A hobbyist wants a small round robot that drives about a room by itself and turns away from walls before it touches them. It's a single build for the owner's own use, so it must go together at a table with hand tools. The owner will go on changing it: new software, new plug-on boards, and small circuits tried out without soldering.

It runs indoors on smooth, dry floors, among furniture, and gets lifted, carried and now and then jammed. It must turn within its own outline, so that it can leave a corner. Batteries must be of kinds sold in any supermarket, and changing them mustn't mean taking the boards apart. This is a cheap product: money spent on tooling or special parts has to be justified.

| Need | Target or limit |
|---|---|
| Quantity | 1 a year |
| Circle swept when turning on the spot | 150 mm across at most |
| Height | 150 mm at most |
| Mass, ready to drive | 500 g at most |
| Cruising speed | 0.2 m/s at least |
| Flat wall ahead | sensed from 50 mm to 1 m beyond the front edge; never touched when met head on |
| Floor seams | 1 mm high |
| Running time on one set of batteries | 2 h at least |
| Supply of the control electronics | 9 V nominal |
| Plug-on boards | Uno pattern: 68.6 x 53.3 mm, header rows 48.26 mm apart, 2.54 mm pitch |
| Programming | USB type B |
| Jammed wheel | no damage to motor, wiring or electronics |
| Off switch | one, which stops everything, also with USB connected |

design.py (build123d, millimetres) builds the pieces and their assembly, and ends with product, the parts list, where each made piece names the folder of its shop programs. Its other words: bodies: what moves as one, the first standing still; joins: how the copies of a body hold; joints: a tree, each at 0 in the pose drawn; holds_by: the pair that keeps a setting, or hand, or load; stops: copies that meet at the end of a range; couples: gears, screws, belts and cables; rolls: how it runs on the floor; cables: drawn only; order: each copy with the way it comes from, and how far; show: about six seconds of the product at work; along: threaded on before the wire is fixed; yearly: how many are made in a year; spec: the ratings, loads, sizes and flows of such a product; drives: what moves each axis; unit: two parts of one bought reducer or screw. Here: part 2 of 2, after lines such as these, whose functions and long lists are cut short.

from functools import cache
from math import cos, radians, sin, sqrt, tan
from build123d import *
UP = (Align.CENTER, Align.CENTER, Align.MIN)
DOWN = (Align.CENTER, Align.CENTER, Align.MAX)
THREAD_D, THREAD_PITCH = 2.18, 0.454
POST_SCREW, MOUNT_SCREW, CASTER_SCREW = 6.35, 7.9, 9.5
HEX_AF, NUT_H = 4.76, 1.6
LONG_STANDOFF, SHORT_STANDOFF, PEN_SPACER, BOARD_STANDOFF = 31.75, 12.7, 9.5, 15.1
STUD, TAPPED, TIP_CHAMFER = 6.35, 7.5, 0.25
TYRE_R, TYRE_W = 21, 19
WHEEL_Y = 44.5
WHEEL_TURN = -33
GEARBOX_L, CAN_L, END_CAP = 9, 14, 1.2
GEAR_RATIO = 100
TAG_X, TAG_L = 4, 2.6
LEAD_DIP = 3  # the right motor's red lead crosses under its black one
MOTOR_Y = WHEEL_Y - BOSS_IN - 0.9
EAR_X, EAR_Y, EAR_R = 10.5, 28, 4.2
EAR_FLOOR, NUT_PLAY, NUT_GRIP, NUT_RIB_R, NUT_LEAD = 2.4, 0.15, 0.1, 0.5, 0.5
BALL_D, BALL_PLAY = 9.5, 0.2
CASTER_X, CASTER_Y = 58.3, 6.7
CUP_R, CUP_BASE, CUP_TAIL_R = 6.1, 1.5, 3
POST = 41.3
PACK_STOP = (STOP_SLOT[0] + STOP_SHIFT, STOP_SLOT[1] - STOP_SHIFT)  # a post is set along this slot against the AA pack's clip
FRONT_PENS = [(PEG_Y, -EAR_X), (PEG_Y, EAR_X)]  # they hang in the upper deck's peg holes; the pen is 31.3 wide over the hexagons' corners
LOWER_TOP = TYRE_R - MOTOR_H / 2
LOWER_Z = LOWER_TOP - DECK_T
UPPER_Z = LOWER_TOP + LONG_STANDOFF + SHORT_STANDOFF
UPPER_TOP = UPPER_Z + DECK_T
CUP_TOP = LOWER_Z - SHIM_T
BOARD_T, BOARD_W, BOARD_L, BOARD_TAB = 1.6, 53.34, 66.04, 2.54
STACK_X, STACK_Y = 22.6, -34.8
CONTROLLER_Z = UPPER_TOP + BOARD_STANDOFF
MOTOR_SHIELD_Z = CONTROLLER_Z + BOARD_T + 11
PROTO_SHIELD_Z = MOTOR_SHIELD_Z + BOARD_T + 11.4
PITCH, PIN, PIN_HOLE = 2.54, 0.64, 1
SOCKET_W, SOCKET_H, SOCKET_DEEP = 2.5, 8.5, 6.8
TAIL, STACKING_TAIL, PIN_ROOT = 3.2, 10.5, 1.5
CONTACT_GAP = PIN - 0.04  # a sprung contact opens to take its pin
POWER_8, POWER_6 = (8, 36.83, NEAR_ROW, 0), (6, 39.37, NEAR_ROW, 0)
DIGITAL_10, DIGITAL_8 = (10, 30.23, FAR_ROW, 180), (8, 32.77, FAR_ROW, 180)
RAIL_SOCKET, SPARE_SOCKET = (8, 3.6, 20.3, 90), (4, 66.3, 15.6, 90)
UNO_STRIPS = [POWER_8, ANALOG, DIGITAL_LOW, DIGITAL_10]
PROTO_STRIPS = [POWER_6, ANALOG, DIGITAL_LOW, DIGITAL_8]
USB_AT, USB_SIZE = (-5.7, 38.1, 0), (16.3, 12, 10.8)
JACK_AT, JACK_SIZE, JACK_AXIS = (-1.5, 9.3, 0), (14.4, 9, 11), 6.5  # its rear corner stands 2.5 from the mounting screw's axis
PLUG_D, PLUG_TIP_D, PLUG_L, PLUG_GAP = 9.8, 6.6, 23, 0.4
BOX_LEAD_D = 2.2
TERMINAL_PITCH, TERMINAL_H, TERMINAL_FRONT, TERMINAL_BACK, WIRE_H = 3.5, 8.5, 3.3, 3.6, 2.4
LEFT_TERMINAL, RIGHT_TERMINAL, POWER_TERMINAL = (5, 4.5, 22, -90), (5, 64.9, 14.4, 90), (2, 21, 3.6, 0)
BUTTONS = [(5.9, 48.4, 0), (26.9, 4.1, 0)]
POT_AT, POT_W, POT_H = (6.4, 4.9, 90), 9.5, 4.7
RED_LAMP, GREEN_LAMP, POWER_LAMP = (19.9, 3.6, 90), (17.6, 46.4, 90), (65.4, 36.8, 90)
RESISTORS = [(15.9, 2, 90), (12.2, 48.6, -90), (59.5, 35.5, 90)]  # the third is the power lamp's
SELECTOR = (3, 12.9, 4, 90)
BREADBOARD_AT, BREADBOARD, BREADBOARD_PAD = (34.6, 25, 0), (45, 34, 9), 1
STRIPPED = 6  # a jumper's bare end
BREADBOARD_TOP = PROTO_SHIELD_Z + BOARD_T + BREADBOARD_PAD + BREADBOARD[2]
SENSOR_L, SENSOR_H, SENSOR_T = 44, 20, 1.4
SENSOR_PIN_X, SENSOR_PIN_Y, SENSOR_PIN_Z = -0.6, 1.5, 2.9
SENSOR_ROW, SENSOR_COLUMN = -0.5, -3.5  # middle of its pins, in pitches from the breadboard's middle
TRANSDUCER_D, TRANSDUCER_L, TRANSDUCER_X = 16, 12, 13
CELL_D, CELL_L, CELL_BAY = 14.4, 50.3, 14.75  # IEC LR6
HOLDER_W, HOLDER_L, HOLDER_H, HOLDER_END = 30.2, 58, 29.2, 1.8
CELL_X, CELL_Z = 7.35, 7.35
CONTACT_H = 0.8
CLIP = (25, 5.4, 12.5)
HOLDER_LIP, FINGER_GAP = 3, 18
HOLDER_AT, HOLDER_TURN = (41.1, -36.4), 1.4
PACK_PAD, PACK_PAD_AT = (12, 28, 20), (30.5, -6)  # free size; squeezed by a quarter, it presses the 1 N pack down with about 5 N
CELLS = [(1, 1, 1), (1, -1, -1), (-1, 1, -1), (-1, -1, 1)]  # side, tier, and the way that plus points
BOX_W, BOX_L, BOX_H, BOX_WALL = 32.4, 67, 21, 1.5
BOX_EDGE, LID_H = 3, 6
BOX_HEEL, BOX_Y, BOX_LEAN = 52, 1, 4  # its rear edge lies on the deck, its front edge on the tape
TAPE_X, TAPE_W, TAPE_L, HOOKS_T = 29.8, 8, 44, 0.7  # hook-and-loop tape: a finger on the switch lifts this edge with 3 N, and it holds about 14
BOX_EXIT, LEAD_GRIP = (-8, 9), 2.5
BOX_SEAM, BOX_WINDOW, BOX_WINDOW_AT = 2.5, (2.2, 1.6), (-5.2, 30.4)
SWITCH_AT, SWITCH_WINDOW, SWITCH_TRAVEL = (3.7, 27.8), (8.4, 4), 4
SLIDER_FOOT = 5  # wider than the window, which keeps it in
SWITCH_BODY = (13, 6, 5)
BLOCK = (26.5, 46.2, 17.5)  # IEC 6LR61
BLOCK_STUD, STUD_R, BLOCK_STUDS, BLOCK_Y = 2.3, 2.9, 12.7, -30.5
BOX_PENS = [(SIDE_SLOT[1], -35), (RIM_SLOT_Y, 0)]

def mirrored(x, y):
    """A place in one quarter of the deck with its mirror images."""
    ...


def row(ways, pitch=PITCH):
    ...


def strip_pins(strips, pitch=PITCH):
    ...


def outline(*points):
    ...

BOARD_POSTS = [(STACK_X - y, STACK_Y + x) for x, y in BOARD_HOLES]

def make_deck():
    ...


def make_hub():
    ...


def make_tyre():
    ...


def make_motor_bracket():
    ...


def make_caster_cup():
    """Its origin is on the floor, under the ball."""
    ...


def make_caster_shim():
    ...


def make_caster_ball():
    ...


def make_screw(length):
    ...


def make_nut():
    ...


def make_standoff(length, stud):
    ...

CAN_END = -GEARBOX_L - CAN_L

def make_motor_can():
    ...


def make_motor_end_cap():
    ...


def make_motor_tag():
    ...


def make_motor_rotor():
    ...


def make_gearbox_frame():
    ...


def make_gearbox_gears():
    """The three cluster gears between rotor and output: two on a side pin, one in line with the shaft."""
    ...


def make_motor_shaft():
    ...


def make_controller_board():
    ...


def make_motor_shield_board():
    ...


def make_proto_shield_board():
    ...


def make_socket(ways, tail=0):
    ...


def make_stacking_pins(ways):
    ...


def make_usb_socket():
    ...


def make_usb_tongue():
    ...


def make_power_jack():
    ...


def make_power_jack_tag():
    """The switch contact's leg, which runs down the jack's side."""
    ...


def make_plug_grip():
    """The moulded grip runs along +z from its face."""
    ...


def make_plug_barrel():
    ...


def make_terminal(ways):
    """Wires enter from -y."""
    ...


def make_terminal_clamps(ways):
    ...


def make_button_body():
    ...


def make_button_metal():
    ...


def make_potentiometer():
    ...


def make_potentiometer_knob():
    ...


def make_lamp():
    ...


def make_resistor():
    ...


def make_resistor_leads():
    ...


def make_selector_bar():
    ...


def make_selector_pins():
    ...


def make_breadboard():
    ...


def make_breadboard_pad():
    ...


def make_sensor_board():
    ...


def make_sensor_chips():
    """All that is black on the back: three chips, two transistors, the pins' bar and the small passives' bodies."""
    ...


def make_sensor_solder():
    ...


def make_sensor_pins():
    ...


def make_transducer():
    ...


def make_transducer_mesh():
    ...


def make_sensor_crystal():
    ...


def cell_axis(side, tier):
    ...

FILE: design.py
def make_aa_holder():
    axes = [cell_axis(side, tier) for side, tier, _ in CELLS]
    inside, bay = HOLDER_L - 2 * HOLDER_END, CELL_BAY / 2
    tongue = (inside - FINGER_GAP) / 2 - 1.2
    with BuildPart() as holder:
        # The cradle: four bays, whose outer lips spring over the cells
        with BuildSketch(Plane.XZ.offset(-HOLDER_END)):
            with Locations((0, HOLDER_H / 2)):
                RectangleRounded(HOLDER_W, 2 * CELL_Z + HOLDER_W - 2 * CELL_X, HOLDER_W / 2 - CELL_X)
                Rectangle(HOLDER_W, 2 * (CELL_Z + HOLDER_LIP), mode=Mode.INTERSECT)
            with Locations(*axes):
                Circle(bay, mode=Mode.SUBTRACT)
            with Locations(*mirrored(0, CELL_Z + 2)), Locations((0, HOLDER_H / 2)):
                Rectangle(2 * CELL_X, 4, mode=Mode.SUBTRACT)
        extrude(amount=-inside)
        with Locations(*[(0, y, HOLDER_H / 2) for y in (HOLDER_END + 0.6, HOLDER_L - HOLDER_END - 0.6)]):  # room for the contact wires
            Box(2 * CELL_X + 2, 1.2, HOLDER_H, mode=Mode.SUBTRACT)
        # Seen from the side, each lip is two tongues with round corners, and a gap for a finger between them
        with BuildSketch(Plane.YZ), Locations((HOLDER_L / 2, HOLDER_H / 2)):
            Rectangle(HOLDER_L, HOLDER_H)
            Rectangle(HOLDER_L, 2 * CELL_Z - 4, mode=Mode.SUBTRACT)
            with GridLocations(FINGER_GAP + tongue, 0, 2, 1):
                RectangleRounded(tongue, 2 * (CELL_Z + HOLDER_LIP), 2.5, mode=Mode.SUBTRACT)
        extrude(amount=HOLDER_W, both=True, mode=Mode.SUBTRACT)
        with Locations((0, HOLDER_L / 2, HOLDER_H / 2)), GridLocations(HOLDER_W, 0, 2, 1):  # the mould's seam along each side
            Box(0.4, inside, 0.3, mode=Mode.SUBTRACT)
        for y in (0, HOLDER_L - HOLDER_END):
            with BuildSketch(Plane.XZ.offset(-y)), Locations((0, HOLDER_H / 2)):
                RectangleRounded(HOLDER_W, HOLDER_H, 5.5)
            extrude(amount=-HOLDER_END)
        fillet(holder.faces().sort_by(Axis.Y)[0].edges(), 0.6)
        # Seats for the contacts, and holes for leads
        with BuildSketch(Plane.XZ), Locations(*axes):
            Circle(3.9)
        extrude(amount=-0.9, mode=Mode.SUBTRACT)
        with BuildSketch(Plane.XZ):
            with Locations(*axes):
                Circle(1.3)
            with Locations((0, HOLDER_H / 2)), GridLocations(4, 4.6, 2, 2):
                Circle(1.2)
        extrude(amount=-HOLDER_END, mode=Mode.SUBTRACT)
    return holder.part


def make_aa_contacts():
    """A riveted button at each plus, a spring at each minus and the series wires; the springs are cones at their fitted length"""
    spring = HOLDER_L - 2 * HOLDER_END - CONTACT_H - CELL_L
    with BuildPart() as contacts:
        for side, tier, plus in CELLS:
            x, z = cell_axis(side, tier)
            near, far = Plane((x, HOLDER_END, z), z_dir=(0, 1, 0)), Plane((x, HOLDER_L - HOLDER_END, z), z_dir=(0, -1, 0))
            with Locations(far if plus > 0 else near):
                Cylinder(2.8, CONTACT_H, align=UP)
            with Locations(near if plus > 0 else far):
                Cone(4.2, 2.4, spring, align=UP)
                Cone(3.5, 1.7, spring, align=UP, mode=Mode.SUBTRACT)
            if plus < 0:  # the rivet's six petals
                with BuildSketch(Plane((x, 0.9, z), z_dir=(0, -1, 0))):
                    Circle(3.3)
                    Circle(1.7, mode=Mode.SUBTRACT)
                    with PolarLocations(3.1, 6):
                        Rectangle(1.6, 1, mode=Mode.SUBTRACT)
                extrude(amount=0.6)
        with Locations(*[(side * CELL_X, HOLDER_END + 0.3, HOLDER_H / 2) for side in (1, -1)]):
            Box(0.6, 0.6, 2 * CELL_Z - 5)
        with Locations((0, HOLDER_L - HOLDER_END - 0.3, HOLDER_H / 2 - CELL_Z)):
            Box(2 * CELL_X - 5, 0.6, 0.6)
    return contacts.part


def make_aa_clip():
    with BuildPart() as clip:
        with BuildSketch(Plane.XZ.offset(-HOLDER_L)), Locations((0, HOLDER_H / 2 + CELL_Z)):
            SlotOverall(CLIP[0], CLIP[2])
        extrude(amount=-CLIP[1])
        fillet(clip.faces().sort_by(Axis.Y)[-1].edges(), 1.2)
    return clip.part


def make_pack_pad():
    """Self-adhesive foam under the upper deck. It is drawn at its free height, into the cell that it presses"""
    with BuildPart() as pad:
        with BuildSketch():
            RectangleRounded(*PACK_PAD[:2], 2)
        extrude(amount=PACK_PAD[2])
    return pad.part


def make_aa_cell():
    with BuildPart() as cell:
        Cylinder(CELL_D / 2, CELL_L - 1.2, align=UP)
        fillet(cell.edges().filter_by(GeomType.CIRCLE), 0.5)
        Cylinder(2.55, CELL_L, align=UP)
    return cell.part


# ---------------------------------------------------------------- 9 V box: its origin is under the middle of its lid

def box_shell():
    with BuildPart() as shell:
        with BuildSketch(Plane.XZ), Locations((0, BOX_H / 2)):
            RectangleRounded(BOX_W, BOX_H, BOX_EDGE)
        extrude(amount=BOX_L / 2, both=True)
        ends = shell.faces().sort_by(Axis.Y)
        fillet(ends[0].edges() + ends[-1].edges(), 1.2)
        with BuildSketch(Plane.XZ), Locations((0, BOX_H / 2)):
            RectangleRounded(BOX_W - 2 * BOX_WALL, BOX_H - 2 * BOX_WALL, BOX_EDGE - BOX_WALL)
        extrude(amount=BOX_L / 2 - BOX_WALL, both=True, mode=Mode.SUBTRACT)
    return shell.part


def make_box_case():
    with BuildPart() as case:
        add(box_shell())
        with Locations((0, BOX_WALL - BOX_L / 2, 0)):
            Box(BOX_W, BOX_L, LID_H, align=(Align.CENTER, Align.MIN, Align.MIN), mode=Mode.SUBTRACT)
        with Locations((*SWITCH_AT, BOX_H - BOX_WALL)):  # a collar grips the switch
            Box(SWITCH_BODY[0] + 1.6, SWITCH_BODY[1] + 1.6, 3, align=DOWN)
            Box(SWITCH_BODY[0], SWITCH_BODY[1] - 0.06, 3, align=DOWN, mode=Mode.SUBTRACT)
        with Locations((*SWITCH_AT, BOX_H)):
            Box(*SWITCH_WINDOW, BOX_WALL, align=DOWN, mode=Mode.SUBTRACT)
        with Locations((*BOX_WINDOW_AT, BOX_H)):  # the mould's window over a contact
            Box(*BOX_WINDOW, BOX_WALL, align=DOWN, mode=Mode.SUBTRACT)
        with Locations((0, BOX_SEAM - BOX_L / 2, LID_H)), GridLocations(BOX_W, 0, 2, 1):  # a seam up each side, near the end
            Box(0.4, 0.25, BOX_H - LID_H - 1, align=UP, mode=Mode.SUBTRACT)
        with Locations(*[(x, y + BLOCK_Y + BLOCK[1] / 2, LID_H) for x, y in mirrored(BLOCK[0] / 2 + 0.85, 14)]):  # ribs beside the battery
            Box(1.5, 1.2, BOX_H - LID_H - BOX_WALL, align=UP)
        with Locations((0, -BOX_L / 2, 2.4)):  # window for the lid's catch
            Box(6.4, 2 * BOX_WALL, 1.8, mode=Mode.SUBTRACT)
        # A collar grips the twin lead where it leaves
        with BuildSketch(Plane.XZ.offset(BOX_WALL - BOX_L / 2)), Locations(BOX_EXIT):
            SlotOverall(2 * BOX_LEAD_D + 2, BOX_LEAD_D + 2)
        extrude(amount=LEAD_GRIP)
        with BuildSketch(Plane.XZ.offset(-BOX_L / 2)), Locations(BOX_EXIT):
            SlotOverall(2 * BOX_LEAD_D, BOX_LEAD_D)
        extrude(amount=BOX_WALL + LEAD_GRIP, mode=Mode.SUBTRACT)
    return case.part


def make_box_lid():
    with BuildPart() as lid:
        add(box_shell())
        with Locations((0, BOX_WALL - BOX_L / 2, 0)):
            Box(BOX_W, BOX_L, LID_H, align=(Align.CENTER, Align.MIN, Align.MIN), mode=Mode.INTERSECT)
        with BuildSketch(Plane.XY.offset(LID_H)):  # a step along the seam
            Rectangle(BOX_W + 1, BOX_L + 1)
            Rectangle(BOX_W - 0.8, BOX_L - 0.8, mode=Mode.SUBTRACT)
        extrude(amount=-0.4, mode=Mode.SUBTRACT)
        with Locations((0, 0.5 - BOX_L / 2, BOX_WALL)):  # its catch, whose heel stops the battery's foot
            Box(6, BOX_L / 2 + BLOCK_Y - 0.6, 1.2, align=(Align.CENTER, Align.MIN, Align.MIN))
        with Locations(*[(side * 4.5, BLOCK_Y + BLOCK[1] + CLIP[1] + 0.1, BOX_WALL) for side in (1, -1)]):  # stops for its clip
            Box(1.2, 1.2, 7, align=(Align.CENTER, Align.MIN, Align.MIN))
    return lid.part


def make_switch_body():
    with BuildPart() as body:
        Box(*SWITCH_BODY, align=DOWN)
        Box(SWITCH_WINDOW[0], SLIDER_FOOT + 0.1, 2, align=DOWN, mode=Mode.SUBTRACT)
        with Locations((0, 0, -SWITCH_BODY[2])), GridLocations(4, 0, 3, 1):
            Box(0.4, 1.6, 2.5, align=DOWN)
    return body.part


def make_switch_slider():
    top = BOX_WALL + 1.2
    with BuildPart() as slider:
        with Locations((0, 0, top)):
            Box(SWITCH_WINDOW[0] - SWITCH_TRAVEL, 3.6, top + 1.95, align=DOWN)
            with GridLocations(0.9, 0, 4, 1):
                Box(0.4, 4, 0.3, align=DOWN, mode=Mode.SUBTRACT)
        with Locations((0, 0, -1.95)):
            Box(SWITCH_WINDOW[0] - SWITCH_TRAVEL, SLIDER_FOOT, 1.9, align=UP)
    return slider.part


def make_hook_tape():
    with BuildPart() as tape:
        Box(TAPE_W, TAPE_L, HOOKS_T, align=UP)
    return tape.part


def make_loop_tape():
    """Its pile fills the wedge between the hooks and the lid"""
    lean = radians(BOX_LEAN)
    lid = [(x, (BOX_HEEL - TAPE_X - x) * tan(lean) + BOX_EDGE * (1 - 1 / cos(lean))) for x in (TAPE_W / 2, -TAPE_W / 2)]
    with BuildPart() as tape:
        with BuildSketch(Plane.XZ):
            add(outline((-TAPE_W / 2, HOOKS_T), (TAPE_W / 2, HOOKS_T), *lid))
        extrude(amount=TAPE_L / 2, both=True)
    return tape.part


def make_block_battery():
    """It lies along +y from its foot"""
    with BuildPart() as battery:
        with BuildSketch(Plane.XZ):
            RectangleRounded(BLOCK[0], BLOCK[2], 2.2)
        extrude(amount=-BLOCK[1])
        with BuildSketch(Plane.XZ.offset(-BLOCK[1])), GridLocations(BLOCK_STUDS, 0, 2, 1):
            Circle(STUD_R)
        extrude(amount=-BLOCK_STUD)
    return battery.part


def make_block_clip():
    with BuildPart() as clip:
        with BuildSketch(Plane.XZ.offset(-BLOCK[1])):
            SlotOverall(CLIP[0], CLIP[2])
        extrude(amount=-CLIP[1])
        with BuildSketch(Plane.XZ.offset(-BLOCK[1])), GridLocations(BLOCK_STUDS, 0, 2, 1):
            Circle(STUD_R - 0.02)
        extrude(amount=-BLOCK_STUD, mode=Mode.SUBTRACT)
    return clip.part


# ---------------------------------------------------------------- places

def board_at(z):
    return Pos(STACK_X, STACK_Y, z) * Rot(0, 0, 90)


def on_board(z, x, y, turn, lift=0):
    return board_at(z) * Pos(x, y, BOARD_T + lift) * Rot(0, 0, turn)


def tie_point(column, line):
    """A hole of the breadboard, in pitches from its middle: column toward the rear, line toward the right."""
    return Vector(STACK_X - BREADBOARD_AT[1] + column * PITCH, STACK_Y + BREADBOARD_AT[0] + line * PITCH, BREADBOARD_TOP)


FLIP = Rot(180, 0, 0)
SIDES = [Rot(0, 0, 0), Rot(0, 0, 180)]  # left, right
MOTORS = [side * Pos(0, -MOTOR_Y, TYRE_R) * Rot(90, 0, 0) for side in SIDES]
WHEELS = [side * Pos(0, -WHEEL_Y, TYRE_R) * Rot(90, 0, 0) for side in SIDES]
WHEEL_POSE = Rot(0, 0, WHEEL_TURN)
POSTS = mirrored(POST, POST)
EARS = mirrored(EAR_X, EAR_Y)
HOLDER = Pos(*HOLDER_AT, LOWER_TOP) * Rot(0, 0, HOLDER_TURN)
BOX = Pos(BOX_HEEL, BOX_Y, UPPER_TOP + BOX_EDGE) * Rot(0, BOX_LEAN, 0) * Pos(BOX_EDGE - BOX_W / 2, 0, -BOX_EDGE)
SWITCH = BOX * Pos(*SWITCH_AT, BOX_H - BOX_WALL)
BATTERY = BOX * Pos(0, BLOCK_Y, BOX_WALL + BLOCK[2] / 2)
PLUG = on_board(CONTROLLER_Z, *JACK_AT) * Pos(-PLUG_GAP, 0, JACK_AXIS) * Rot(0, -90, 0)
SENSOR = Plane(tie_point(SENSOR_COLUMN, SENSOR_ROW) - Vector(SENSOR_PIN_Z, SENSOR_PIN_X, 0), x_dir=(0, 1, 0), z_dir=(1, 0, 0)).location
TRANSDUCERS = [SENSOR * Pos(x, SENSOR_H / 2, -SENSOR_T) for x in (-TRANSDUCER_X, TRANSDUCER_X)]
KNOB = on_board(PROTO_SHIELD_Z, *POT_AT, POT_H)


def cell_at(side, tier, plus):
    x, z = cell_axis(side, tier)
    return HOLDER * Pos(x, HOLDER_L / 2 + plus * (HOLDER_L / 2 - HOLDER_END - CONTACT_H - CELL_L), z) * Rot(-90 * plus, 0, 0)


if __name__ == "__main__":
    deck, hub, tyre, bracket = make_deck(), make_hub(), make_tyre(), make_motor_bracket()
    can, end_cap, tag, rotor = make_motor_can(), make_motor_end_cap(), make_motor_tag(), make_motor_rotor()
    gearbox, gears, shaft = make_gearbox_frame(), make_gearbox_gears(), make_motor_shaft()
    post_screw, mount_screw, caster_screw, nut = make_screw(POST_SCREW), make_screw(MOUNT_SCREW), make_screw(CASTER_SCREW), make_nut()
    long_standoff, short_standoff, pen_spacer = make_standoff(LONG_STANDOFF, False), make_standoff(SHORT_STANDOFF, True), make_standoff(PEN_SPACER, True)
    pen_post, board_standoff = make_standoff(LONG_STANDOFF, True), make_standoff(BOARD_STANDOFF, True)
    cell, lamp, resistor, resistor_leads = make_aa_cell(), make_lamp(), make_resistor(), make_resistor_leads()
    button_body, button_metal, transducer, mesh = make_button_body(), make_button_metal(), make_transducer(), make_transducer_mesh()
    shields = [(MOTOR_SHIELD_Z, s) for s in UNO_STRIPS] + [(PROTO_SHIELD_Z, s) for s in PROTO_STRIPS]
    sockets = [(CONTROLLER_Z, s) for s in UNO_STRIPS] + [(PROTO_SHIELD_Z, RAIL_SOCKET), (PROTO_SHIELD_Z, SPARE_SOCKET)]

    assembly = Compound(children=[
        Pos(0, 0, LOWER_Z) * deck,  # Deck-1
        Pos(0, 0, UPPER_Z) * Rot(0, 0, 90) * deck,  # Deck-2
        *[wheel * WHEEL_POSE * hub for wheel in WHEELS],  # Hub
        *[wheel * tyre for wheel in WHEELS],  # Tyre
        *[side * Pos(0, -MOTOR_Y, LOWER_TOP) * bracket for side in SIDES],  # Motor bracket
        *[motor * can for motor in MOTORS],  # Motor can
        *[motor * end_cap for motor in MOTORS],  # Motor end cap
        *[motor * Pos(x, 0, CAN_END - END_CAP) * tag for motor in MOTORS for x in (-TAG_X, TAG_X)],  # Motor tag
        *[motor * rotor for motor in MOTORS],  # Motor rotor
        *[motor * gearbox for motor in MOTORS],  # Gearbox frame
        *[motor * gears for motor in MOTORS],  # Gearbox gears
        *[motor * WHEEL_POSE * shaft for motor in MOTORS],  # Motor shaft
        Pos(CASTER_X, 0, 0) * make_caster_cup(),  # Caster cup-1
        Pos(CASTER_X, 0, CUP_TOP) * make_caster_shim(),  # Caster shim-1
        Pos(CASTER_X, 0, BALL_D / 2) * make_caster_ball(),  # Caster ball-1
        *[Pos(CASTER_X, y, CUP_TOP - CUP_BASE) * FLIP * caster_screw for y in (-CASTER_Y, CASTER_Y)],  # Caster screw
        *[Pos(*p, LOWER_Z) * FLIP * mount_screw for p in EARS],  # Mount screw
        *[Pos(*p, CONTROLLER_Z + BOARD_T) * mount_screw for p in BOARD_POSTS],  # Mount screw
        *[Pos(*p, LOWER_Z) * FLIP * post_screw for p in [*POSTS, PACK_STOP]],  # Post screw
        *[Pos(*p, UPPER_TOP) * post_screw for p in POSTS[:3]],  # Post screw
        *[Pos(*p, LOWER_TOP + EAR_FLOOR) * nut for p in EARS],  # Nut
        *[Pos(CASTER_X, y, LOWER_TOP) * nut for y in (-CASTER_Y, CASTER_Y)],  # Nut
        *[Pos(*p, UPPER_Z) * FLIP * nut for p in [*BOARD_POSTS, BOX_PENS[0]]],  # Nut
        *[Pos(*p, UPPER_TOP) * nut for p in FRONT_PENS],  # Nut
        *[Pos(*p, LOWER_TOP) * long_standoff for p in POSTS],  # Long standoff
        Pos(*PACK_STOP, LOWER_TOP) * Rot(0, 0, 30 + HOLDER_TURN) * long_standoff,  # Long standoff-5
        Pos(*BOX_PENS[1], UPPER_Z) * FLIP * long_standoff,  # Long standoff-6
        *[Pos(*p, UPPER_Z) * FLIP * pen_post for p in FRONT_PENS],  # Pen post
        *[Pos(*p, LOWER_TOP + LONG_STANDOFF) * short_standoff for p in POSTS],  # Short standoff
        *[Pos(*p, UPPER_TOP) * board_standoff for p in BOARD_POSTS],  # Board standoff
        Pos(*BOX_PENS[0], UPPER_TOP) * Rot(0, 0, 30) * pen_spacer,  # Pen spacer-1
        *[Pos(*p, UPPER_TOP) * pen_spacer for p in (BOX_PENS[1], POSTS[3])],  # Pen spacer
        board_at(CONTROLLER_Z) * make_controller_board(),  # Controller board-1
        board_at(MOTOR_SHIELD_Z) * make_motor_shield_board(),  # Motor shield board-1
        board_at(PROTO_SHIELD_Z) * make_proto_shield_board(),  # Proto shield board-1
        *[on_board(z, *at) * make_socket(4, TAIL) for z, (ways, *at) in sockets if ways == 4],  # Socket 4 way
        *[on_board(z, *at) * make_socket(6, TAIL) for z, (ways, *at) in sockets if ways == 6],  # Socket 6 way
        *[on_board(z, *at) * make_socket(8, TAIL) for z, (ways, *at) in sockets if ways == 8],  # Socket 8 way
        *[on_board(z, *at) * make_socket(10, TAIL) for z, (ways, *at) in sockets if ways == 10],  # Socket 10 way
        *[on_board(z, *at) * make_socket(6) for z, (ways, *at) in shields if ways == 6],  # Header 6 way
        *[on_board(z, *at) * make_socket(8) for z, (ways, *at) in shields if ways == 8],  # Header 8 way
        *[on_board(z, *at) * make_socket(10) for z, (ways, *at) in shields if ways == 10],  # Header 10 way
        *[on_board(z, *at) * make_stacking_pins(6) for z, (ways, *at) in shields if ways == 6],  # Header pins 6 way
        *[on_board(z, *at) * make_stacking_pins(8) for z, (ways, *at) in shields if ways == 8],  # Header pins 8 way
        *[on_board(z, *at) * make_stacking_pins(10) for z, (ways, *at) in shields if ways == 10],  # Header pins 10 way
        on_board(CONTROLLER_Z, *USB_AT) * make_usb_socket(),  # USB socket-1
        on_board(CONTROLLER_Z, *USB_AT) * make_usb_tongue(),  # USB tongue-1
        on_board(CONTROLLER_Z, *JACK_AT) * make_power_jack(),  # Power jack-1
        on_board(CONTROLLER_Z, *JACK_AT) * make_power_jack_tag(),  # Power jack tag-1
        PLUG * make_plug_grip(),  # Plug grip-1
        PLUG * make_plug_barrel(),  # Plug barrel-1
        *[on_board(MOTOR_SHIELD_Z, *at) * make_terminal(ways) for ways, *at in (LEFT_TERMINAL, RIGHT_TERMINAL)],  # Motor terminal
        *[on_board(MOTOR_SHIELD_Z, *at) * make_terminal_clamps(ways) for ways, *at in (LEFT_TERMINAL, RIGHT_TERMINAL)],  # Motor terminal clamps
        on_board(MOTOR_SHIELD_Z, *POWER_TERMINAL[1:]) * make_terminal(POWER_TERMINAL[0]),  # Power terminal-1
        on_board(MOTOR_SHIELD_Z, *POWER_TERMINAL[1:]) * make_terminal_clamps(POWER_TERMINAL[0]),  # Power terminal clamps-1
        *[on_board(PROTO_SHIELD_Z, *at) * button_body for at in BUTTONS],  # Push button
        *[on_board(PROTO_SHIELD_Z, *at) * button_metal for at in BUTTONS],  # Push button frame
        on_board(PROTO_SHIELD_Z, *POT_AT) * make_potentiometer(),  # Potentiometer-1
        KNOB * Rot(0, 0, -45) * make_potentiometer_knob(),  # Potentiometer knob-1
        *[on_board(PROTO_SHIELD_Z, *at) * lamp for at in (RED_LAMP, POWER_LAMP)],  # Red LED
        on_board(PROTO_SHIELD_Z, *GREEN_LAMP) * lamp,  # Green LED-1
        *[on_board(PROTO_SHIELD_Z, *at) * resistor for at in RESISTORS],  # Resistor
        *[on_board(PROTO_SHIELD_Z, *at) * resistor_leads for at in RESISTORS],  # Resistor leads
        on_board(PROTO_SHIELD_Z, *SELECTOR[1:]) * make_selector_bar(),  # Selector header-1
        on_board(PROTO_SHIELD_Z, *SELECTOR[1:]) * make_selector_pins(),  # Selector pins-1
        on_board(PROTO_SHIELD_Z, *BREADBOARD_AT) * make_breadboard_pad(),  # Breadboard pad-1
        on_board(PROTO_SHIELD_Z, *BREADBOARD_AT, BREADBOARD_PAD) * make_breadboard(),  # Breadboard-1
        SENSOR * make_sensor_board(),  # Sensor board-1
        SENSOR * make_sensor_chips(),  # Sensor chips-1
        SENSOR * make_sensor_solder(),  # Sensor solder-1
        SENSOR * make_sensor_pins(),  # Sensor pins-1
        SENSOR * Pos(0, SENSOR_H - 4.8, -SENSOR_T) * make_sensor_crystal(),  # Sensor crystal-1
        *[place * transducer for place in TRANSDUCERS],  # Transducer
        *[place * mesh for place in TRANSDUCERS],  # Transducer mesh
        HOLDER * make_aa_holder(),  # AA holder-1
        HOLDER * make_aa_contacts(),  # AA contacts-1
        HOLDER * make_aa_clip(),  # AA clip-1
        *[cell_at(*c) * cell for c in CELLS],  # AA cell
        Pos(*PACK_PAD_AT, UPPER_Z) * FLIP * make_pack_pad(),  # Pack pad-1
        BOX * make_box_case(),  # Battery box-1
        BOX * make_box_lid(),  # Battery box lid-1
        Pos(TAPE_X, BOX_Y, UPPER_TOP) * make_hook_tape(),  # Hook tape-1
        Pos(TAPE_X, BOX_Y, UPPER_TOP) * make_loop_tape(),  # Loop tape-1
        SWITCH * make_switch_body(),  # Power switch-1
        SWITCH * Pos(-SWITCH_TRAVEL / 2, 0, 0) * make_switch_slider(),  # Power switch slider-1
        BATTERY * make_block_battery(),  # Block battery-1
        BATTERY * make_block_clip(),  # Block battery clip-1
    ])


# ---------------------------------------------------------------- wiring

def lead(d, finish, *points):
    """A wire through the points, each with the way that it runs there."""
    p = [Vector(q) for q in points]
    ways = [((p[k] - p[max(k - 1, 0)]).normalized() if k else Vector()) + ((p[k + 1] - p[k]).normalized() if k + 1 < len(p) else Vector()) for k in range(len(p))]
    return {"d": d, "finish": finish, "through": [["body", list(q), list(w.normalized())] for q, w in zip(p, ways)]}


def jumper(finish, start, end):
    """A solid wire: its sleeve, and the two stripped ends that stand in the contacts."""
    start, end = Vector(start), Vector(end)
    way = Vector(end.X - start.X, end.Y - start.Y).normalized()
    top = max(start.Z, end.Z) + 0.9
    through = [(start - Vector(0, 0, 0.3), (0, 0, 1)), (Vector(start.X, start.Y, top) + way * 1.2, way), (Vector(end.X, end.Y, top) - way * 1.2, way), (end - Vector(0, 0, 0.3), (0, 0, -1))]
    sleeve = {"d": 1.2, "finish": finish, "through": [["body", list(p), list(w)] for p, w in through]}
    return [sleeve, *[lead(CONTACT_GAP, "tin", p, p - Vector(0, 0, STRIPPED)) for p in (start, end)]]


def socket_mouth(strip, way):
    x, y = strip_pins([strip])[way]
    return on_board(PROTO_SHIELD_Z, x, y, 0, SOCKET_H).position


def terminal_mouth(terminal, way, out):
    """A point on the way into one clamp of a terminal, so far out from its face."""
    return (on_board(MOTOR_SHIELD_Z, *terminal[1:]) * Pos(row(terminal[0], TERMINAL_PITCH)[way][0], -TERMINAL_FRONT - out, WIRE_H)).position


def motor_lead(finish, side, tag_x, lane, way, dip=0):
    """From a motor's tag, up through the right window of the upper deck and round the stack's end to the terminal; side is -1 for the left motor, and dip takes it under its twin."""
    tag_y = side * (MOTOR_Y + CAN_END - END_CAP - TAG_L)
    clamp = terminal_mouth(RIGHT_TERMINAL, way, -3)
    rise = [(tag_x, tag_y - side * 7, TYRE_R + 2), (tag_x, tag_y - side * 11, TYRE_R + 11), (lane, 13 + 2 * side, 46 - 2 * side - dip), (lane, 21, UPPER_Z), (lane, 26, UPPER_TOP + 6)]
    loop = [((lane + clamp.X) / 2 - 1.5, 36, 74), (clamp.X, 44.5, 85), (clamp.X, 41, clamp.Z - 1.5), terminal_mouth(RIGHT_TERMINAL, way, 1), clamp]
    return lead(1.8, finish, (tag_x, tag_y, TYRE_R), *rise, *loop)


def pack_lead(finish, way):
    """From the clip of the AA pack, over the pack in a loop that lets it be drawn right out, up through a slot and round the 9 V box's corner; way 0 is plus."""
    k = 1.6 * (0.5 - way)
    clip = HOLDER * Pos(CLIP[0] / 2, HOLDER_L + CLIP[1] / 2 + k, HOLDER_H / 2 + CELL_Z)
    slack = [(x, y, 53.5 + k) for x, y in ((48, 28), (38, 30), (30, 25), (33, 17), (43, 13), (50, 6), (51, -5), (46, -18), (37, -25), (28, -30))]
    under = [(57 + k / 2, 24 + k, 43), (55 + k / 2, 25.5 + k, 51 + k / 2), *slack, (19.5 + k, -40.5 + k / 2, 56)]
    above = [(18.9 + k * 0.7, -40.7 + k * 0.7, UPPER_TOP - 1), (21.2 + k, -37.5 + k / 2, 72), (23.9 + k * 0.7, -35.2 + k * 0.7, 81), (24.6 + k, -32, 88.2),
             (24.8 + k, -24, 89.2), (26, -17 - 2 * k, 91.5 + k)]
    return lead(1.5, finish, clip.position, *under, *above, terminal_mouth(POWER_TERMINAL, way, 1.5), terminal_mouth(POWER_TERMINAL, way, -3))


def box_lead(finish, k, *inside):
    """From inside the 9 V box, out at its far end, under the controller, and sharply back into the plug's tail; k sets it beside its twin."""
    tail = (PLUG * Pos(0, 0, PLUG_L)).position + Vector(k, 0, 0)
    way_out = [(BOX * Pos(BOX_EXIT[0] + k, BOX_L / 2 + out, BOX_EXIT[1])).position for out in (-BOX_WALL - LEAD_GRIP - 1, -BOX_WALL, 2.5)]
    round_end = [*way_out, (23, 45 + k, 69), (11 - k, 38, 66), (8.5 - k, 24, 65.5)]
    under = [(10, 0, 67 + 1.2 * k), (12.5 + k, -20, 72 + k / 2), (tail.X, -32, 75.6), (tail.X - 1.5, -42, 79), (tail.X - 1.5, -52, 80.8)]
    turn = [tail + Vector(-1, -1, -4.8), tail + Vector(-0.7, -3.4, -2.4), tail + Vector(0, -1.2, 0), tail]
    return lead(BOX_LEAD_D, finish, *inside, *round_end, *under, *turn)


def copies(name, *numbers):
    return [f"{name}-{n}" for n in numbers]


def bought(what, material, finish, grams, **more):
    return {"bought": what, "material": material, "finish": finish, "grams": grams, **more}


def thread(male, start, end):
    return {"male": male, "d": THREAD_D, "pitch": THREAD_PITCH, "from": [0, 0, start], "to": [0, 0, end]}

def screw(inches, length):
    return bought(f"pan head screw 2-56 UNC x {inches} in, cross recess", "steel", "zinc steel", round(0.14 + 0.024 * length, 2), threads=[thread(True, 0, -length)])


def standoff(inches, length, stud):
    return bought(f"{'male-female' if stud else 'female-female'} hexagon standoff 2-56 UNC x {inches} in, 3/16 in across flats", "aluminium", "aluminium", round(0.05 * length, 2),
                  threads=[thread(False, length, length - TAPPED), thread(True, 0, -STUD) if stud else thread(False, 0, TAPPED)])


def put(names, way=None, travel=20):
    return {"put": names, "from": way, "travel": travel} if way else {"put": names}


ABOVE, BELOW = [0, 0, 1], [0, 0, -1]
BOX_UP = list(Plane(BOX).z_dir)
GEARMOTOR = f"micro metal gear motor N20, 6 V, 310 rpm, 1.6 A stall, with {GEAR_RATIO}:1 spur gearbox"
SENSOR_UNIT = "ultrasonic range sensor module HC-SR04, 5 V 15 mA"
HOLDER_UNIT = "battery holder 4 x AA, two by two, with snap lead, 6 V"
BOX_UNIT = "battery holder with lid, on-off switch and clip, for a 9 V block"
TAPE_UNIT = "self-adhesive hook-and-loop tape, thin"
JACK_UNIT = "DC power jack PJ-102AH for a 5.5 x 2.1 plug, 24 V 5 A"
PLUG_UNIT = "moulded DC barrel plug 5.5 x 2.1, centre positive"
MOTOR_PARTS = ["Motor can", "Motor end cap", "Motor rotor", "Gearbox frame", "Gearbox gears", "Motor shaft"]
SENSOR_PARTS = ["Sensor board-1", "Sensor chips-1", "Sensor solder-1", "Sensor pins-1", "Sensor crystal-1", *copies("Transducer", 1, 2), *copies("Transducer mesh", 1, 2)]
# What is soldered to each board: the copy whose legs are in it comes first
SOLDERED = {
    "Controller board-1": [["Socket 8 way-1"], ["Socket 6 way-1"], ["Socket 8 way-2"], ["Socket 10 way-1"], ["USB socket-1", "USB tongue-1"], ["Power jack-1", "Power jack tag-1"]],
    "Motor shield board-1": [*[[f"Header pins {h}", f"Header {h}"] for h in ("8 way-1", "6 way-1", "8 way-2", "10 way-1")],
                             *[[f"Motor terminal clamps-{n}", f"Motor terminal-{n}"] for n in (1, 2)], ["Power terminal clamps-1", "Power terminal-1"]],
    "Proto shield board-1": [*[[f"Header pins {h}", f"Header {h}"] for h in ("6 way-2", "6 way-3", "8 way-3", "8 way-4")], ["Socket 8 way-3"], ["Socket 4 way-1"],
                             *[[f"Push button frame-{n}", f"Push button-{n}"] for n in (1, 2)], *[[f"Resistor leads-{n}", f"Resistor-{n}"] for n in (1, 2, 3)],
                             ["Potentiometer-1", "Potentiometer knob-1"], ["Red LED-1"], ["Red LED-2"], ["Green LED-1"], ["Selector pins-1", "Selector header-1"]],
}
STACKED = [("8 way-1", "Socket 8 way-1"), ("6 way-1", "Socket 6 way-1"), ("8 way-2", "Socket 8 way-2"), ("10 way-1", "Socket 10 way-1"),
           ("6 way-2", "Header 8 way-1"), ("6 way-3", "Header 6 way-1"), ("8 way-3", "Header 8 way-2"), ("8 way-4", "Header 10 way-1")]


def drive_steps(n, out):
    return [{"group": f"wheel {n}", "steps": [put([f"Hub-{n}"]), put([f"Tyre-{n}"], out, 25)]},
            {"group": f"bracket {n}", "steps": [put([f"Motor bracket-{n}"]), put(copies("Nut", n, n + 2), ABOVE)]},
            {"group": f"drive {n}", "steps": [put([f"{part}-{n}" for part in MOTOR_PARTS] + copies("Motor tag", 2 * n - 1, 2 * n)),
                                              put([f"@bracket {n}"], ABOVE), put([f"@wheel {n}"], out)]},
            put([f"@drive {n}"], ABOVE, 30), put(copies("Mount screw", n, n + 2), BELOW)]


def board_steps(board, *more):
    group = board.rpartition(" ")[0].lower()
    return [{"group": group, "steps": [put([board]), *[put(part, ABOVE) for part in SOLDERED[board]], *more]}, put([f"@{group}"], ABOVE, 30)]


product = {
    "name": "Wall-Bot 0.1, a round hobby robot",
    "yearly": 1,  # a hobbyist's single build
    "pieces": {
        "Deck": {"folder": "deck", "material": "acrylic", "finish": "white plastic"},
        "Hub": {"folder": "hub", "material": "PA12", "finish": "white plastic"},
        "Tyre": {"folder": "tyre", "material": "silicone", "finish": "black rubber"},
        "Motor bracket": {"folder": "motor_bracket", "material": "PA12", "finish": "white plastic"},
        "Caster cup": {"folder": "caster_cup", "material": "PA12", "finish": "black plastic"},
        "Pack pad": {"folder": "pack_pad", "material": "foam", "finish": "black rubber"},
        "Caster shim": {"folder": "caster_shim", "material": "acrylic", "finish": "black plastic"},
        "Controller board": {"folder": "controller_board", "material": "FR4", "finish": "#14407a plastic"},
        "Motor shield board": {"folder": "motor_shield_board", "material": "FR4", "finish": "#14407a plastic"},
        "Proto shield board": {"folder": "proto_shield_board", "material": "FR4", "finish": "#14407a plastic"},
        "Caster ball": {"bought": f"BALL {BALL_D}"},
        "Motor can": bought(GEARMOTOR, "steel", "zinc steel", 3.4),
        "Motor end cap": bought(GEARMOTOR, "PA6", "black plastic", 0.3),
        "Motor tag": bought(GEARMOTOR, "tinned brass", "tin", 0.01),
        "Motor rotor": bought(GEARMOTOR, "steel and copper", "copper", 2.2),
        "Gearbox frame": bought(GEARMOTOR, "brass", "brass", 2.4),
        "Gearbox gears": bought(GEARMOTOR, "steel", "steel", 0.4),
        "Motor shaft": bought(GEARMOTOR, "steel", "steel", 0.8),
        "Post screw": screw("1/4", POST_SCREW),
        "Mount screw": screw("5/16", MOUNT_SCREW),
        "Caster screw": screw("3/8", CASTER_SCREW),
        "Nut": bought("hexagon nut 2-56 UNC", "steel", "zinc steel", 0.2, threads=[thread(False, 0, NUT_H)]),
        "Long standoff": standoff("1 1/4", LONG_STANDOFF, False),
        "Pen post": standoff("1 1/4", LONG_STANDOFF, True),
        "Short standoff": standoff("1/2", SHORT_STANDOFF, True),
        "Pen spacer": standoff("3/8", PEN_SPACER, True),
        "Board standoff": standoff("19/32", BOARD_STANDOFF, True),
        **{f"Socket {n} way": bought(f"socket strip, {n} ways at 2.54 mm, for 0.64 mm square pins, 3 A", "PBT with tinned bronze contacts", "black plastic", round(0.06 * n, 2)) for n in (4, 6, 8, 10)},
        **{f"Header {n} way": bought(f"stacking header, female 1x{n}, 2.54 mm pitch, 10.5 mm pins", "PBT", "black plastic", round(0.05 * n, 2)) for n in (6, 8, 10)},
        **{f"Header pins {n} way": bought(f"stacking header, female 1x{n}, 2.54 mm pitch, 10.5 mm pins", "phosphor bronze", "gold", round(0.035 * n, 2)) for n in (6, 8, 10)},
        "USB socket": bought("USB type B socket for boards", "nickel-plated brass", "nickel", 2.8),
        "USB tongue": bought("USB type B socket for boards", "PBT", "white plastic", 0.4),
        "Power jack": bought(JACK_UNIT, "PBT with tinned brass contacts", "black plastic", 1.45),
        "Power jack tag": bought(JACK_UNIT, "tinned brass", "tin", 0.05),
        "Plug grip": bought(PLUG_UNIT, "PVC", "black plastic", 2.5),
        "Plug barrel": bought(PLUG_UNIT, "nickel-plated brass", "nickel", 1.2),
        "Motor terminal": bought("terminal block, 5 poles, pcb 3.5 mm, 6 A", "PA6", "#1f78d0 plastic", 0.8),
        "Motor terminal clamps": bought("terminal block, 5 poles, pcb 3.5 mm, 6 A", "tinned brass", "tin", 1.5),
        "Power terminal": bought("terminal block, 2 poles, pcb 3.5 mm, 6 A", "PA6", "#1f78d0 plastic", 0.3),
        "Power terminal clamps": bought("terminal block, 2 poles, pcb 3.5 mm, 6 A", "tinned brass", "tin", 0.6),
        "Push button": bought("tactile push button B3F, 6 x 6, 24 V 50 mA", "PA6", "black plastic", 0.18),
        "Push button frame": bought("tactile push button B3F, 6 x 6, 24 V 50 mA", "tinned steel", "tin", 0.1),
        "Potentiometer": bought("trimmer potentiometer 3386P with knob, 10k", "PBT with tinned copper pins", "#1c52b8 plastic", 0.8),
        "Potentiometer knob": bought("trimmer potentiometer 3386P with knob, 10k", "PA6", "#1c52b8 plastic", 0.35),
        "Red LED": bought("LED 3 mm, red, 2 V 20 mA", "epoxy with tinned steel leads", "#e01818 plastic", 0.1),
        "Green LED": bought("LED 3 mm, green, 2.1 V 20 mA", "epoxy with tinned steel leads", "#3f9a70 plastic", 0.1),
        "Resistor": bought("carbon film resistor 1k 0.25 W", "lacquered ceramic", "#d0a870 paint", 0.1),
        "Resistor leads": bought("carbon film resistor 1k 0.25 W", "tinned copper", "tin", 0.04),
        "Selector header": bought("pin header, male 1x3, 2.54 mm pitch", "PBT", "black plastic", 0.06),
        "Selector pins": bought("pin header, male 1x3, 2.54 mm pitch", "brass", "gold", 0.12),
        "Breadboard": bought("solderless breadboard, 170 points, self-adhesive", "ABS with spring clips", "white plastic", 13),
        "Breadboard pad": bought("solderless breadboard, 170 points, self-adhesive", "foam tape", "white plastic", 0.3),
        "Sensor board": bought(SENSOR_UNIT, "FR4", "#14407a paint", 2.4),
        "Sensor chips": bought(SENSOR_UNIT, "epoxy", "black plastic", 0.6),
        "Sensor solder": bought(SENSOR_UNIT, "tin", "tin", 0.4),
        "Sensor pins": bought(SENSOR_UNIT, "tinned brass", "tin", 0.15),
        "Sensor crystal": bought(SENSOR_UNIT, "steel", "nickel", 0.5),
        "Transducer": bought(SENSOR_UNIT, "aluminium", "aluminium", 2.2),
        "Transducer mesh": bought(SENSOR_UNIT, "steel gauze", "blackened steel", 0.05),
        "AA holder": bought(HOLDER_UNIT, "PP", "black plastic", 9),
        "AA contacts": bought(HOLDER_UNIT, "nickel-plated spring steel", "nickel", 2.2),
        "AA clip": bought(HOLDER_UNIT, "PVC with brass snaps", "black plastic", 2.4),
        "AA cell": bought("CELL AA", "alkaline cell", "#b8743c paint", 23),
        "Battery box": bought(BOX_UNIT, "ABS", "black plastic", 8.5),
        "Battery box lid": bought(BOX_UNIT, "ABS", "black plastic", 4.5),
        "Power switch": bought(BOX_UNIT, "steel and bakelite", "zinc steel", 0.9),
        "Power switch slider": bought(BOX_UNIT, "acetal", "black plastic", 0.1),
        "Hook tape": bought(TAPE_UNIT, "PA6", "black plastic", 0.15),
        "Loop tape": bought(TAPE_UNIT, "PA6", "black plastic", 0.15),
        "Block battery": bought("9 V alkaline block battery 6LR61, 0.55 Ah", "steel case with cells", "#b8743c paint", 46),
        "Block battery clip": bought("snap clip for a 9 V block, with leads", "PVC with brass snaps", "black plastic", 2.4),
    },
    "bodies": {
        "body": ["Deck-1"],
        "left wheel": ["Hub-1", "Tyre-1", "Motor shaft-1"], "right wheel": ["Hub-2", "Tyre-2", "Motor shaft-2"],
        "left rotor": ["Motor rotor-1"], "right rotor": ["Motor rotor-2"],
        "caster ball": ["Caster ball-1"], "slider": ["Power switch slider-1"], "knob": ["Potentiometer knob-1"],
    },
    "joins": [
        *[[f"Hub-{n}", f"Motor shaft-{n}", "press"] for n in (1, 2)],  # pushed on between the hub's sprung jaws
        *[[f"Tyre-{n}", f"Hub-{n}", "snap"] for n in (1, 2)],  # stretched over the rim
        *[[f"Motor can-{n}", f"Motor bracket-{n}", "snap"] for n in (1, 2)],
        ["Caster ball-1", "Caster cup-1", "snap"],  # it rolls freely once it is past the lips
        *[[nut, f"Motor bracket-{n}", "press"] for n in (1, 2) for nut in copies("Nut", n, n + 2)],
        *[[part[0], board, "solder"] for board, parts in SOLDERED.items() for part in parts],
        *[[f"Header pins {pins}", f"Header {pins}", "press"] for pins, _ in STACKED],
        *[[c, "AA holder-1", "snap"] for c in copies("AA cell", 1, 2, 3, 4)],  # the contact springs hold them too
        ["Breadboard pad-1", "Proto shield board-1", "glue"], ["Selector pins-1", "Selector header-1", "press"],
        # Sprung contacts and press studs, which a hand plugs and unplugs
        *[[f"Header pins {pins}", socket, "press"] for pins, socket in STACKED],
        ["Sensor pins-1", "Breadboard-1", "press"], ["Plug barrel-1", "Power jack-1", "press"], ["Block battery clip-1", "Block battery-1", "press"],
        ["Power switch-1", "Battery box-1", "press"],  # the box is sold with its switch staked or screwed in
        ["Pack pad-1", "Deck-2", "glue"], ["Hook tape-1", "Deck-2", "glue"], ["Loop tape-1", "Battery box lid-1", "glue"], ["AA holder-1", "Deck-1", "rests"],
    ],
    "joints": [
        *[{"name": f"{name} {part}", "type": "hinge", "on": "body", "moves": f"{name} {part}", "at": [0, side * y, TYRE_R], "axis": [0, -1, 0]}
          for part, y in (("wheel", WHEEL_Y), ("rotor", MOTOR_Y - GEARBOX_L - CAN_L / 2)) for name, side in (("left", -1), ("right", 1))],
        {"name": "caster", "type": "ball", "on": "body", "moves": "caster ball", "at": [CASTER_X, 0, BALL_D / 2], "axis": [0, -1, 0]},
        {"name": "power switch", "type": "slide", "on": "body", "moves": "slider", "at": list(SWITCH.position), "axis": list(Plane(BOX).x_dir), "range": [0, SWITCH_TRAVEL],
         "holds_by": ["Power switch slider-1", "Power switch-1"]},
        {"name": "potentiometer", "type": "hinge", "on": "body", "moves": "knob", "at": list(KNOB.position), "axis": [0, 0, 1], "range": [-150, 150],
         "holds_by": ["Potentiometer knob-1", "Potentiometer-1"]},
    ],
    "stops": [{"joint": "power switch", "at": at, "between": ["Power switch slider-1", "Power switch-1"]} for at in (0, SWITCH_TRAVEL)],
    "couples": [{"follows": f"{name} rotor", "drive": f"{name} wheel", "ratio": GEAR_RATIO, "between": [f"Motor rotor-{n}", f"Motor shaft-{n}"], "unit": True}
                for n, name in ((1, "left"), (2, "right"))],
    # It stands on three points, and the caster lifts if it slows by more than 3.4 m/s2. So its program only coasts to a stop, turns on the spot,
    # and ramps the duty by 2 m/s2 at most; it never short-brakes or backs away. The peak is the gearmotor's own stall torque at 6 V.
    "drives": [{"joint": f"{name} wheel", "by": [f"Motor can-{n}", f"Motor rotor-{n}"], "rated": 0.04, "peak": 0.16, "speed": 1860, "brake": False}
               for n, name in ((1, "left"), (2, "right"))],
    "rolls": {"along": [-1, 0, 0], "wheels": [["left wheel", "Tyre-1"], ["right wheel", "Tyre-2"], ["caster.turn", "Caster ball-1"]]},
    # Motor rail: four AA cells, 6 V, 2 A with both motors stalled; thin pair from the pack's clip to the motor shield's power terminal,
    # Left motor: bridge M4, right motor: bridge M3 (TB6612, 1.2 A steady), two leads each to the right terminal, each motor behind a 0.5 A resettable fuse.
    # Red is on each motor's plus tag. The motors face opposite ways, so M3A has a red lead and M4A a black one: the same command to both drives it straight.
    # Against a wall a tyre slips at 0.3 A. A jammed motor takes 6.4 V / (3.75 winding + 0.5 bridge + 0.5 fuses and FETs + 0.7 pack) = 1.17 A, and its fuse opens in seconds.
    # Sensor: 5 V by the blue jumper, ground by the brown one, each over an orange link; trigger on D9 and echo on D10 by two jumpers in front.
    # Stop: the box's switch cuts both rails, the motor rail even with USB plugged in; the wheels coast, and neither pack is drained. There is no brake, encoder, fan or stop button.
    "cables": [
        motor_lead("red plastic", -1, TAG_X, -2, 3), motor_lead("black plastic", -1, -TAG_X, -4.2, 4),
        motor_lead("red plastic", 1, -TAG_X, 3.4, 0, LEAD_DIP), motor_lead("black plastic", 1, TAG_X, 1, 1),
        pack_lead("red plastic", 0), pack_lead("black plastic", 1),
        lead(1.4, "red plastic", (BATTERY * Pos(9, BLOCK[1] + CLIP[1], -4)).position, (SWITCH * Pos(2.5, -1, -12)).position, (SWITCH * Pos(0, 0, -7.5)).position),
        box_lead("red plastic", BOX_LEAD_D / 2, (SWITCH * Pos(-4, 0, -7.5)).position, (SWITCH * Pos(-7, -2.5, -10.5)).position),
        box_lead("black plastic", -BOX_LEAD_D / 2, (BATTERY * Pos(-9.25, BLOCK[1] + CLIP[1], -1.25)).position),
        *[part for line in (-2, 1) for part in jumper("#f04a1e plastic", tie_point(-1.5, line), tie_point(1.5, line))],
        *jumper("#b07a5a plastic", tie_point(2.5, -2), socket_mouth(RAIL_SOCKET, 3)),
        *jumper("#1c3cb8 plastic", tie_point(3.5, 1), socket_mouth(POWER_6, 2)),
        *jumper("yellow plastic", tie_point(-5.5, 0), socket_mouth(DIGITAL_8, 1)),
        *jumper("green plastic", tie_point(-5.5, -1), socket_mouth(DIGITAL_8, 2)),
    ],
    "order": [
        put(["Deck-1"]), *drive_steps(1, [0, -1, 0]), *drive_steps(2, [0, 1, 0]),
        {"group": "caster", "steps": [put(["Caster cup-1"]), put(["Caster ball-1"], BELOW), put(["Caster shim-1"], ABOVE)]},
        put(["@caster"], BELOW), put(copies("Caster screw", 1, 2), BELOW), put(copies("Nut", 5, 6), ABOVE),
        put(copies("Long standoff", 1, 2, 3, 4, 5), ABOVE), put(copies("Post screw", 1, 2, 3, 4, 5), BELOW), put(copies("Short standoff", 1, 2, 3, 4), ABOVE),
        {"group": "upper deck", "steps": [put(["Deck-2"]), put(copies("Board standoff", 1, 2, 3, 4) + ["Pen spacer-1", "Hook tape-1"], ABOVE),
                                          put([*copies("Nut", 7, 8, 9, 10, 11), *copies("Pen post", 1, 2), "Pack pad-1"], BELOW), put(copies("Nut", 12, 13), ABOVE)]},
        put(["@upper deck"], ABOVE, 40), put(copies("Post screw", 6, 7, 8) + ["Pen spacer-3"], ABOVE),
        *board_steps("Controller board-1"), put(copies("Mount screw", 5, 6, 7, 8), ABOVE), *board_steps("Motor shield board-1"),
        # The AA pack goes in at the rear, over the caster's nuts and under its pad, and the rear post shuts its pen. For fresh cells the post alone is turned off its spacer, which stays in the deck
        {"group": "AA pack", "steps": [put(["AA holder-1", "AA contacts-1", "AA clip-1"]), put(copies("AA cell", 1, 3), ABOVE), put(copies("AA cell", 2, 4), BELOW)]},
        {"put": ["@AA pack"], "path": [[0, 0, 2.5], [50 * v for v in Plane(HOLDER).x_dir]]},
        put(["Pen spacer-2"], ABOVE), {"put": ["Long standoff-6"], "path": [[0, 0, -5], [20, 0, 0]]},
        # The leads of pack and motors are clamped now, while the terminals' screws are open to a driver from above
        *board_steps("Proto shield board-1", put(["Breadboard-1", "Breadboard pad-1"], ABOVE)), put(SENSOR_PARTS, ABOVE),
        {"group": "9 V block", "steps": [put(["Block battery-1"]), put(["Block battery clip-1"], [0, 1, 0])]},
        {"group": "9 V box", "steps": [put(["Battery box lid-1"]), put(["Loop tape-1"], BELOW), put(["@9 V block"], BOX_UP),
                                       {"put": ["Battery box-1", "Power switch-1", "Power switch slider-1"], "path": [[0, -1.1, 0], [25 * v for v in BOX_UP]]}]},
        put(["@9 V box"], ABOVE, 75), put(["Plug grip-1", "Plug barrel-1"], [0, -1, 0]),
    ],
    "show": [
        {"move": {"roll": 350}, "seconds": 2},  # it drives while the way is clear,
        {"move": {"roll": 380}, "seconds": 1},  # coasts at an echo,
        {"move": {"roll": 730}, "seconds": 2},  # and drives on until it is switched off
        {"move": {"power switch": SWITCH_TRAVEL}, "seconds": 1},
    ],
    "spec": {"grams": 430, "volts": 9},
}
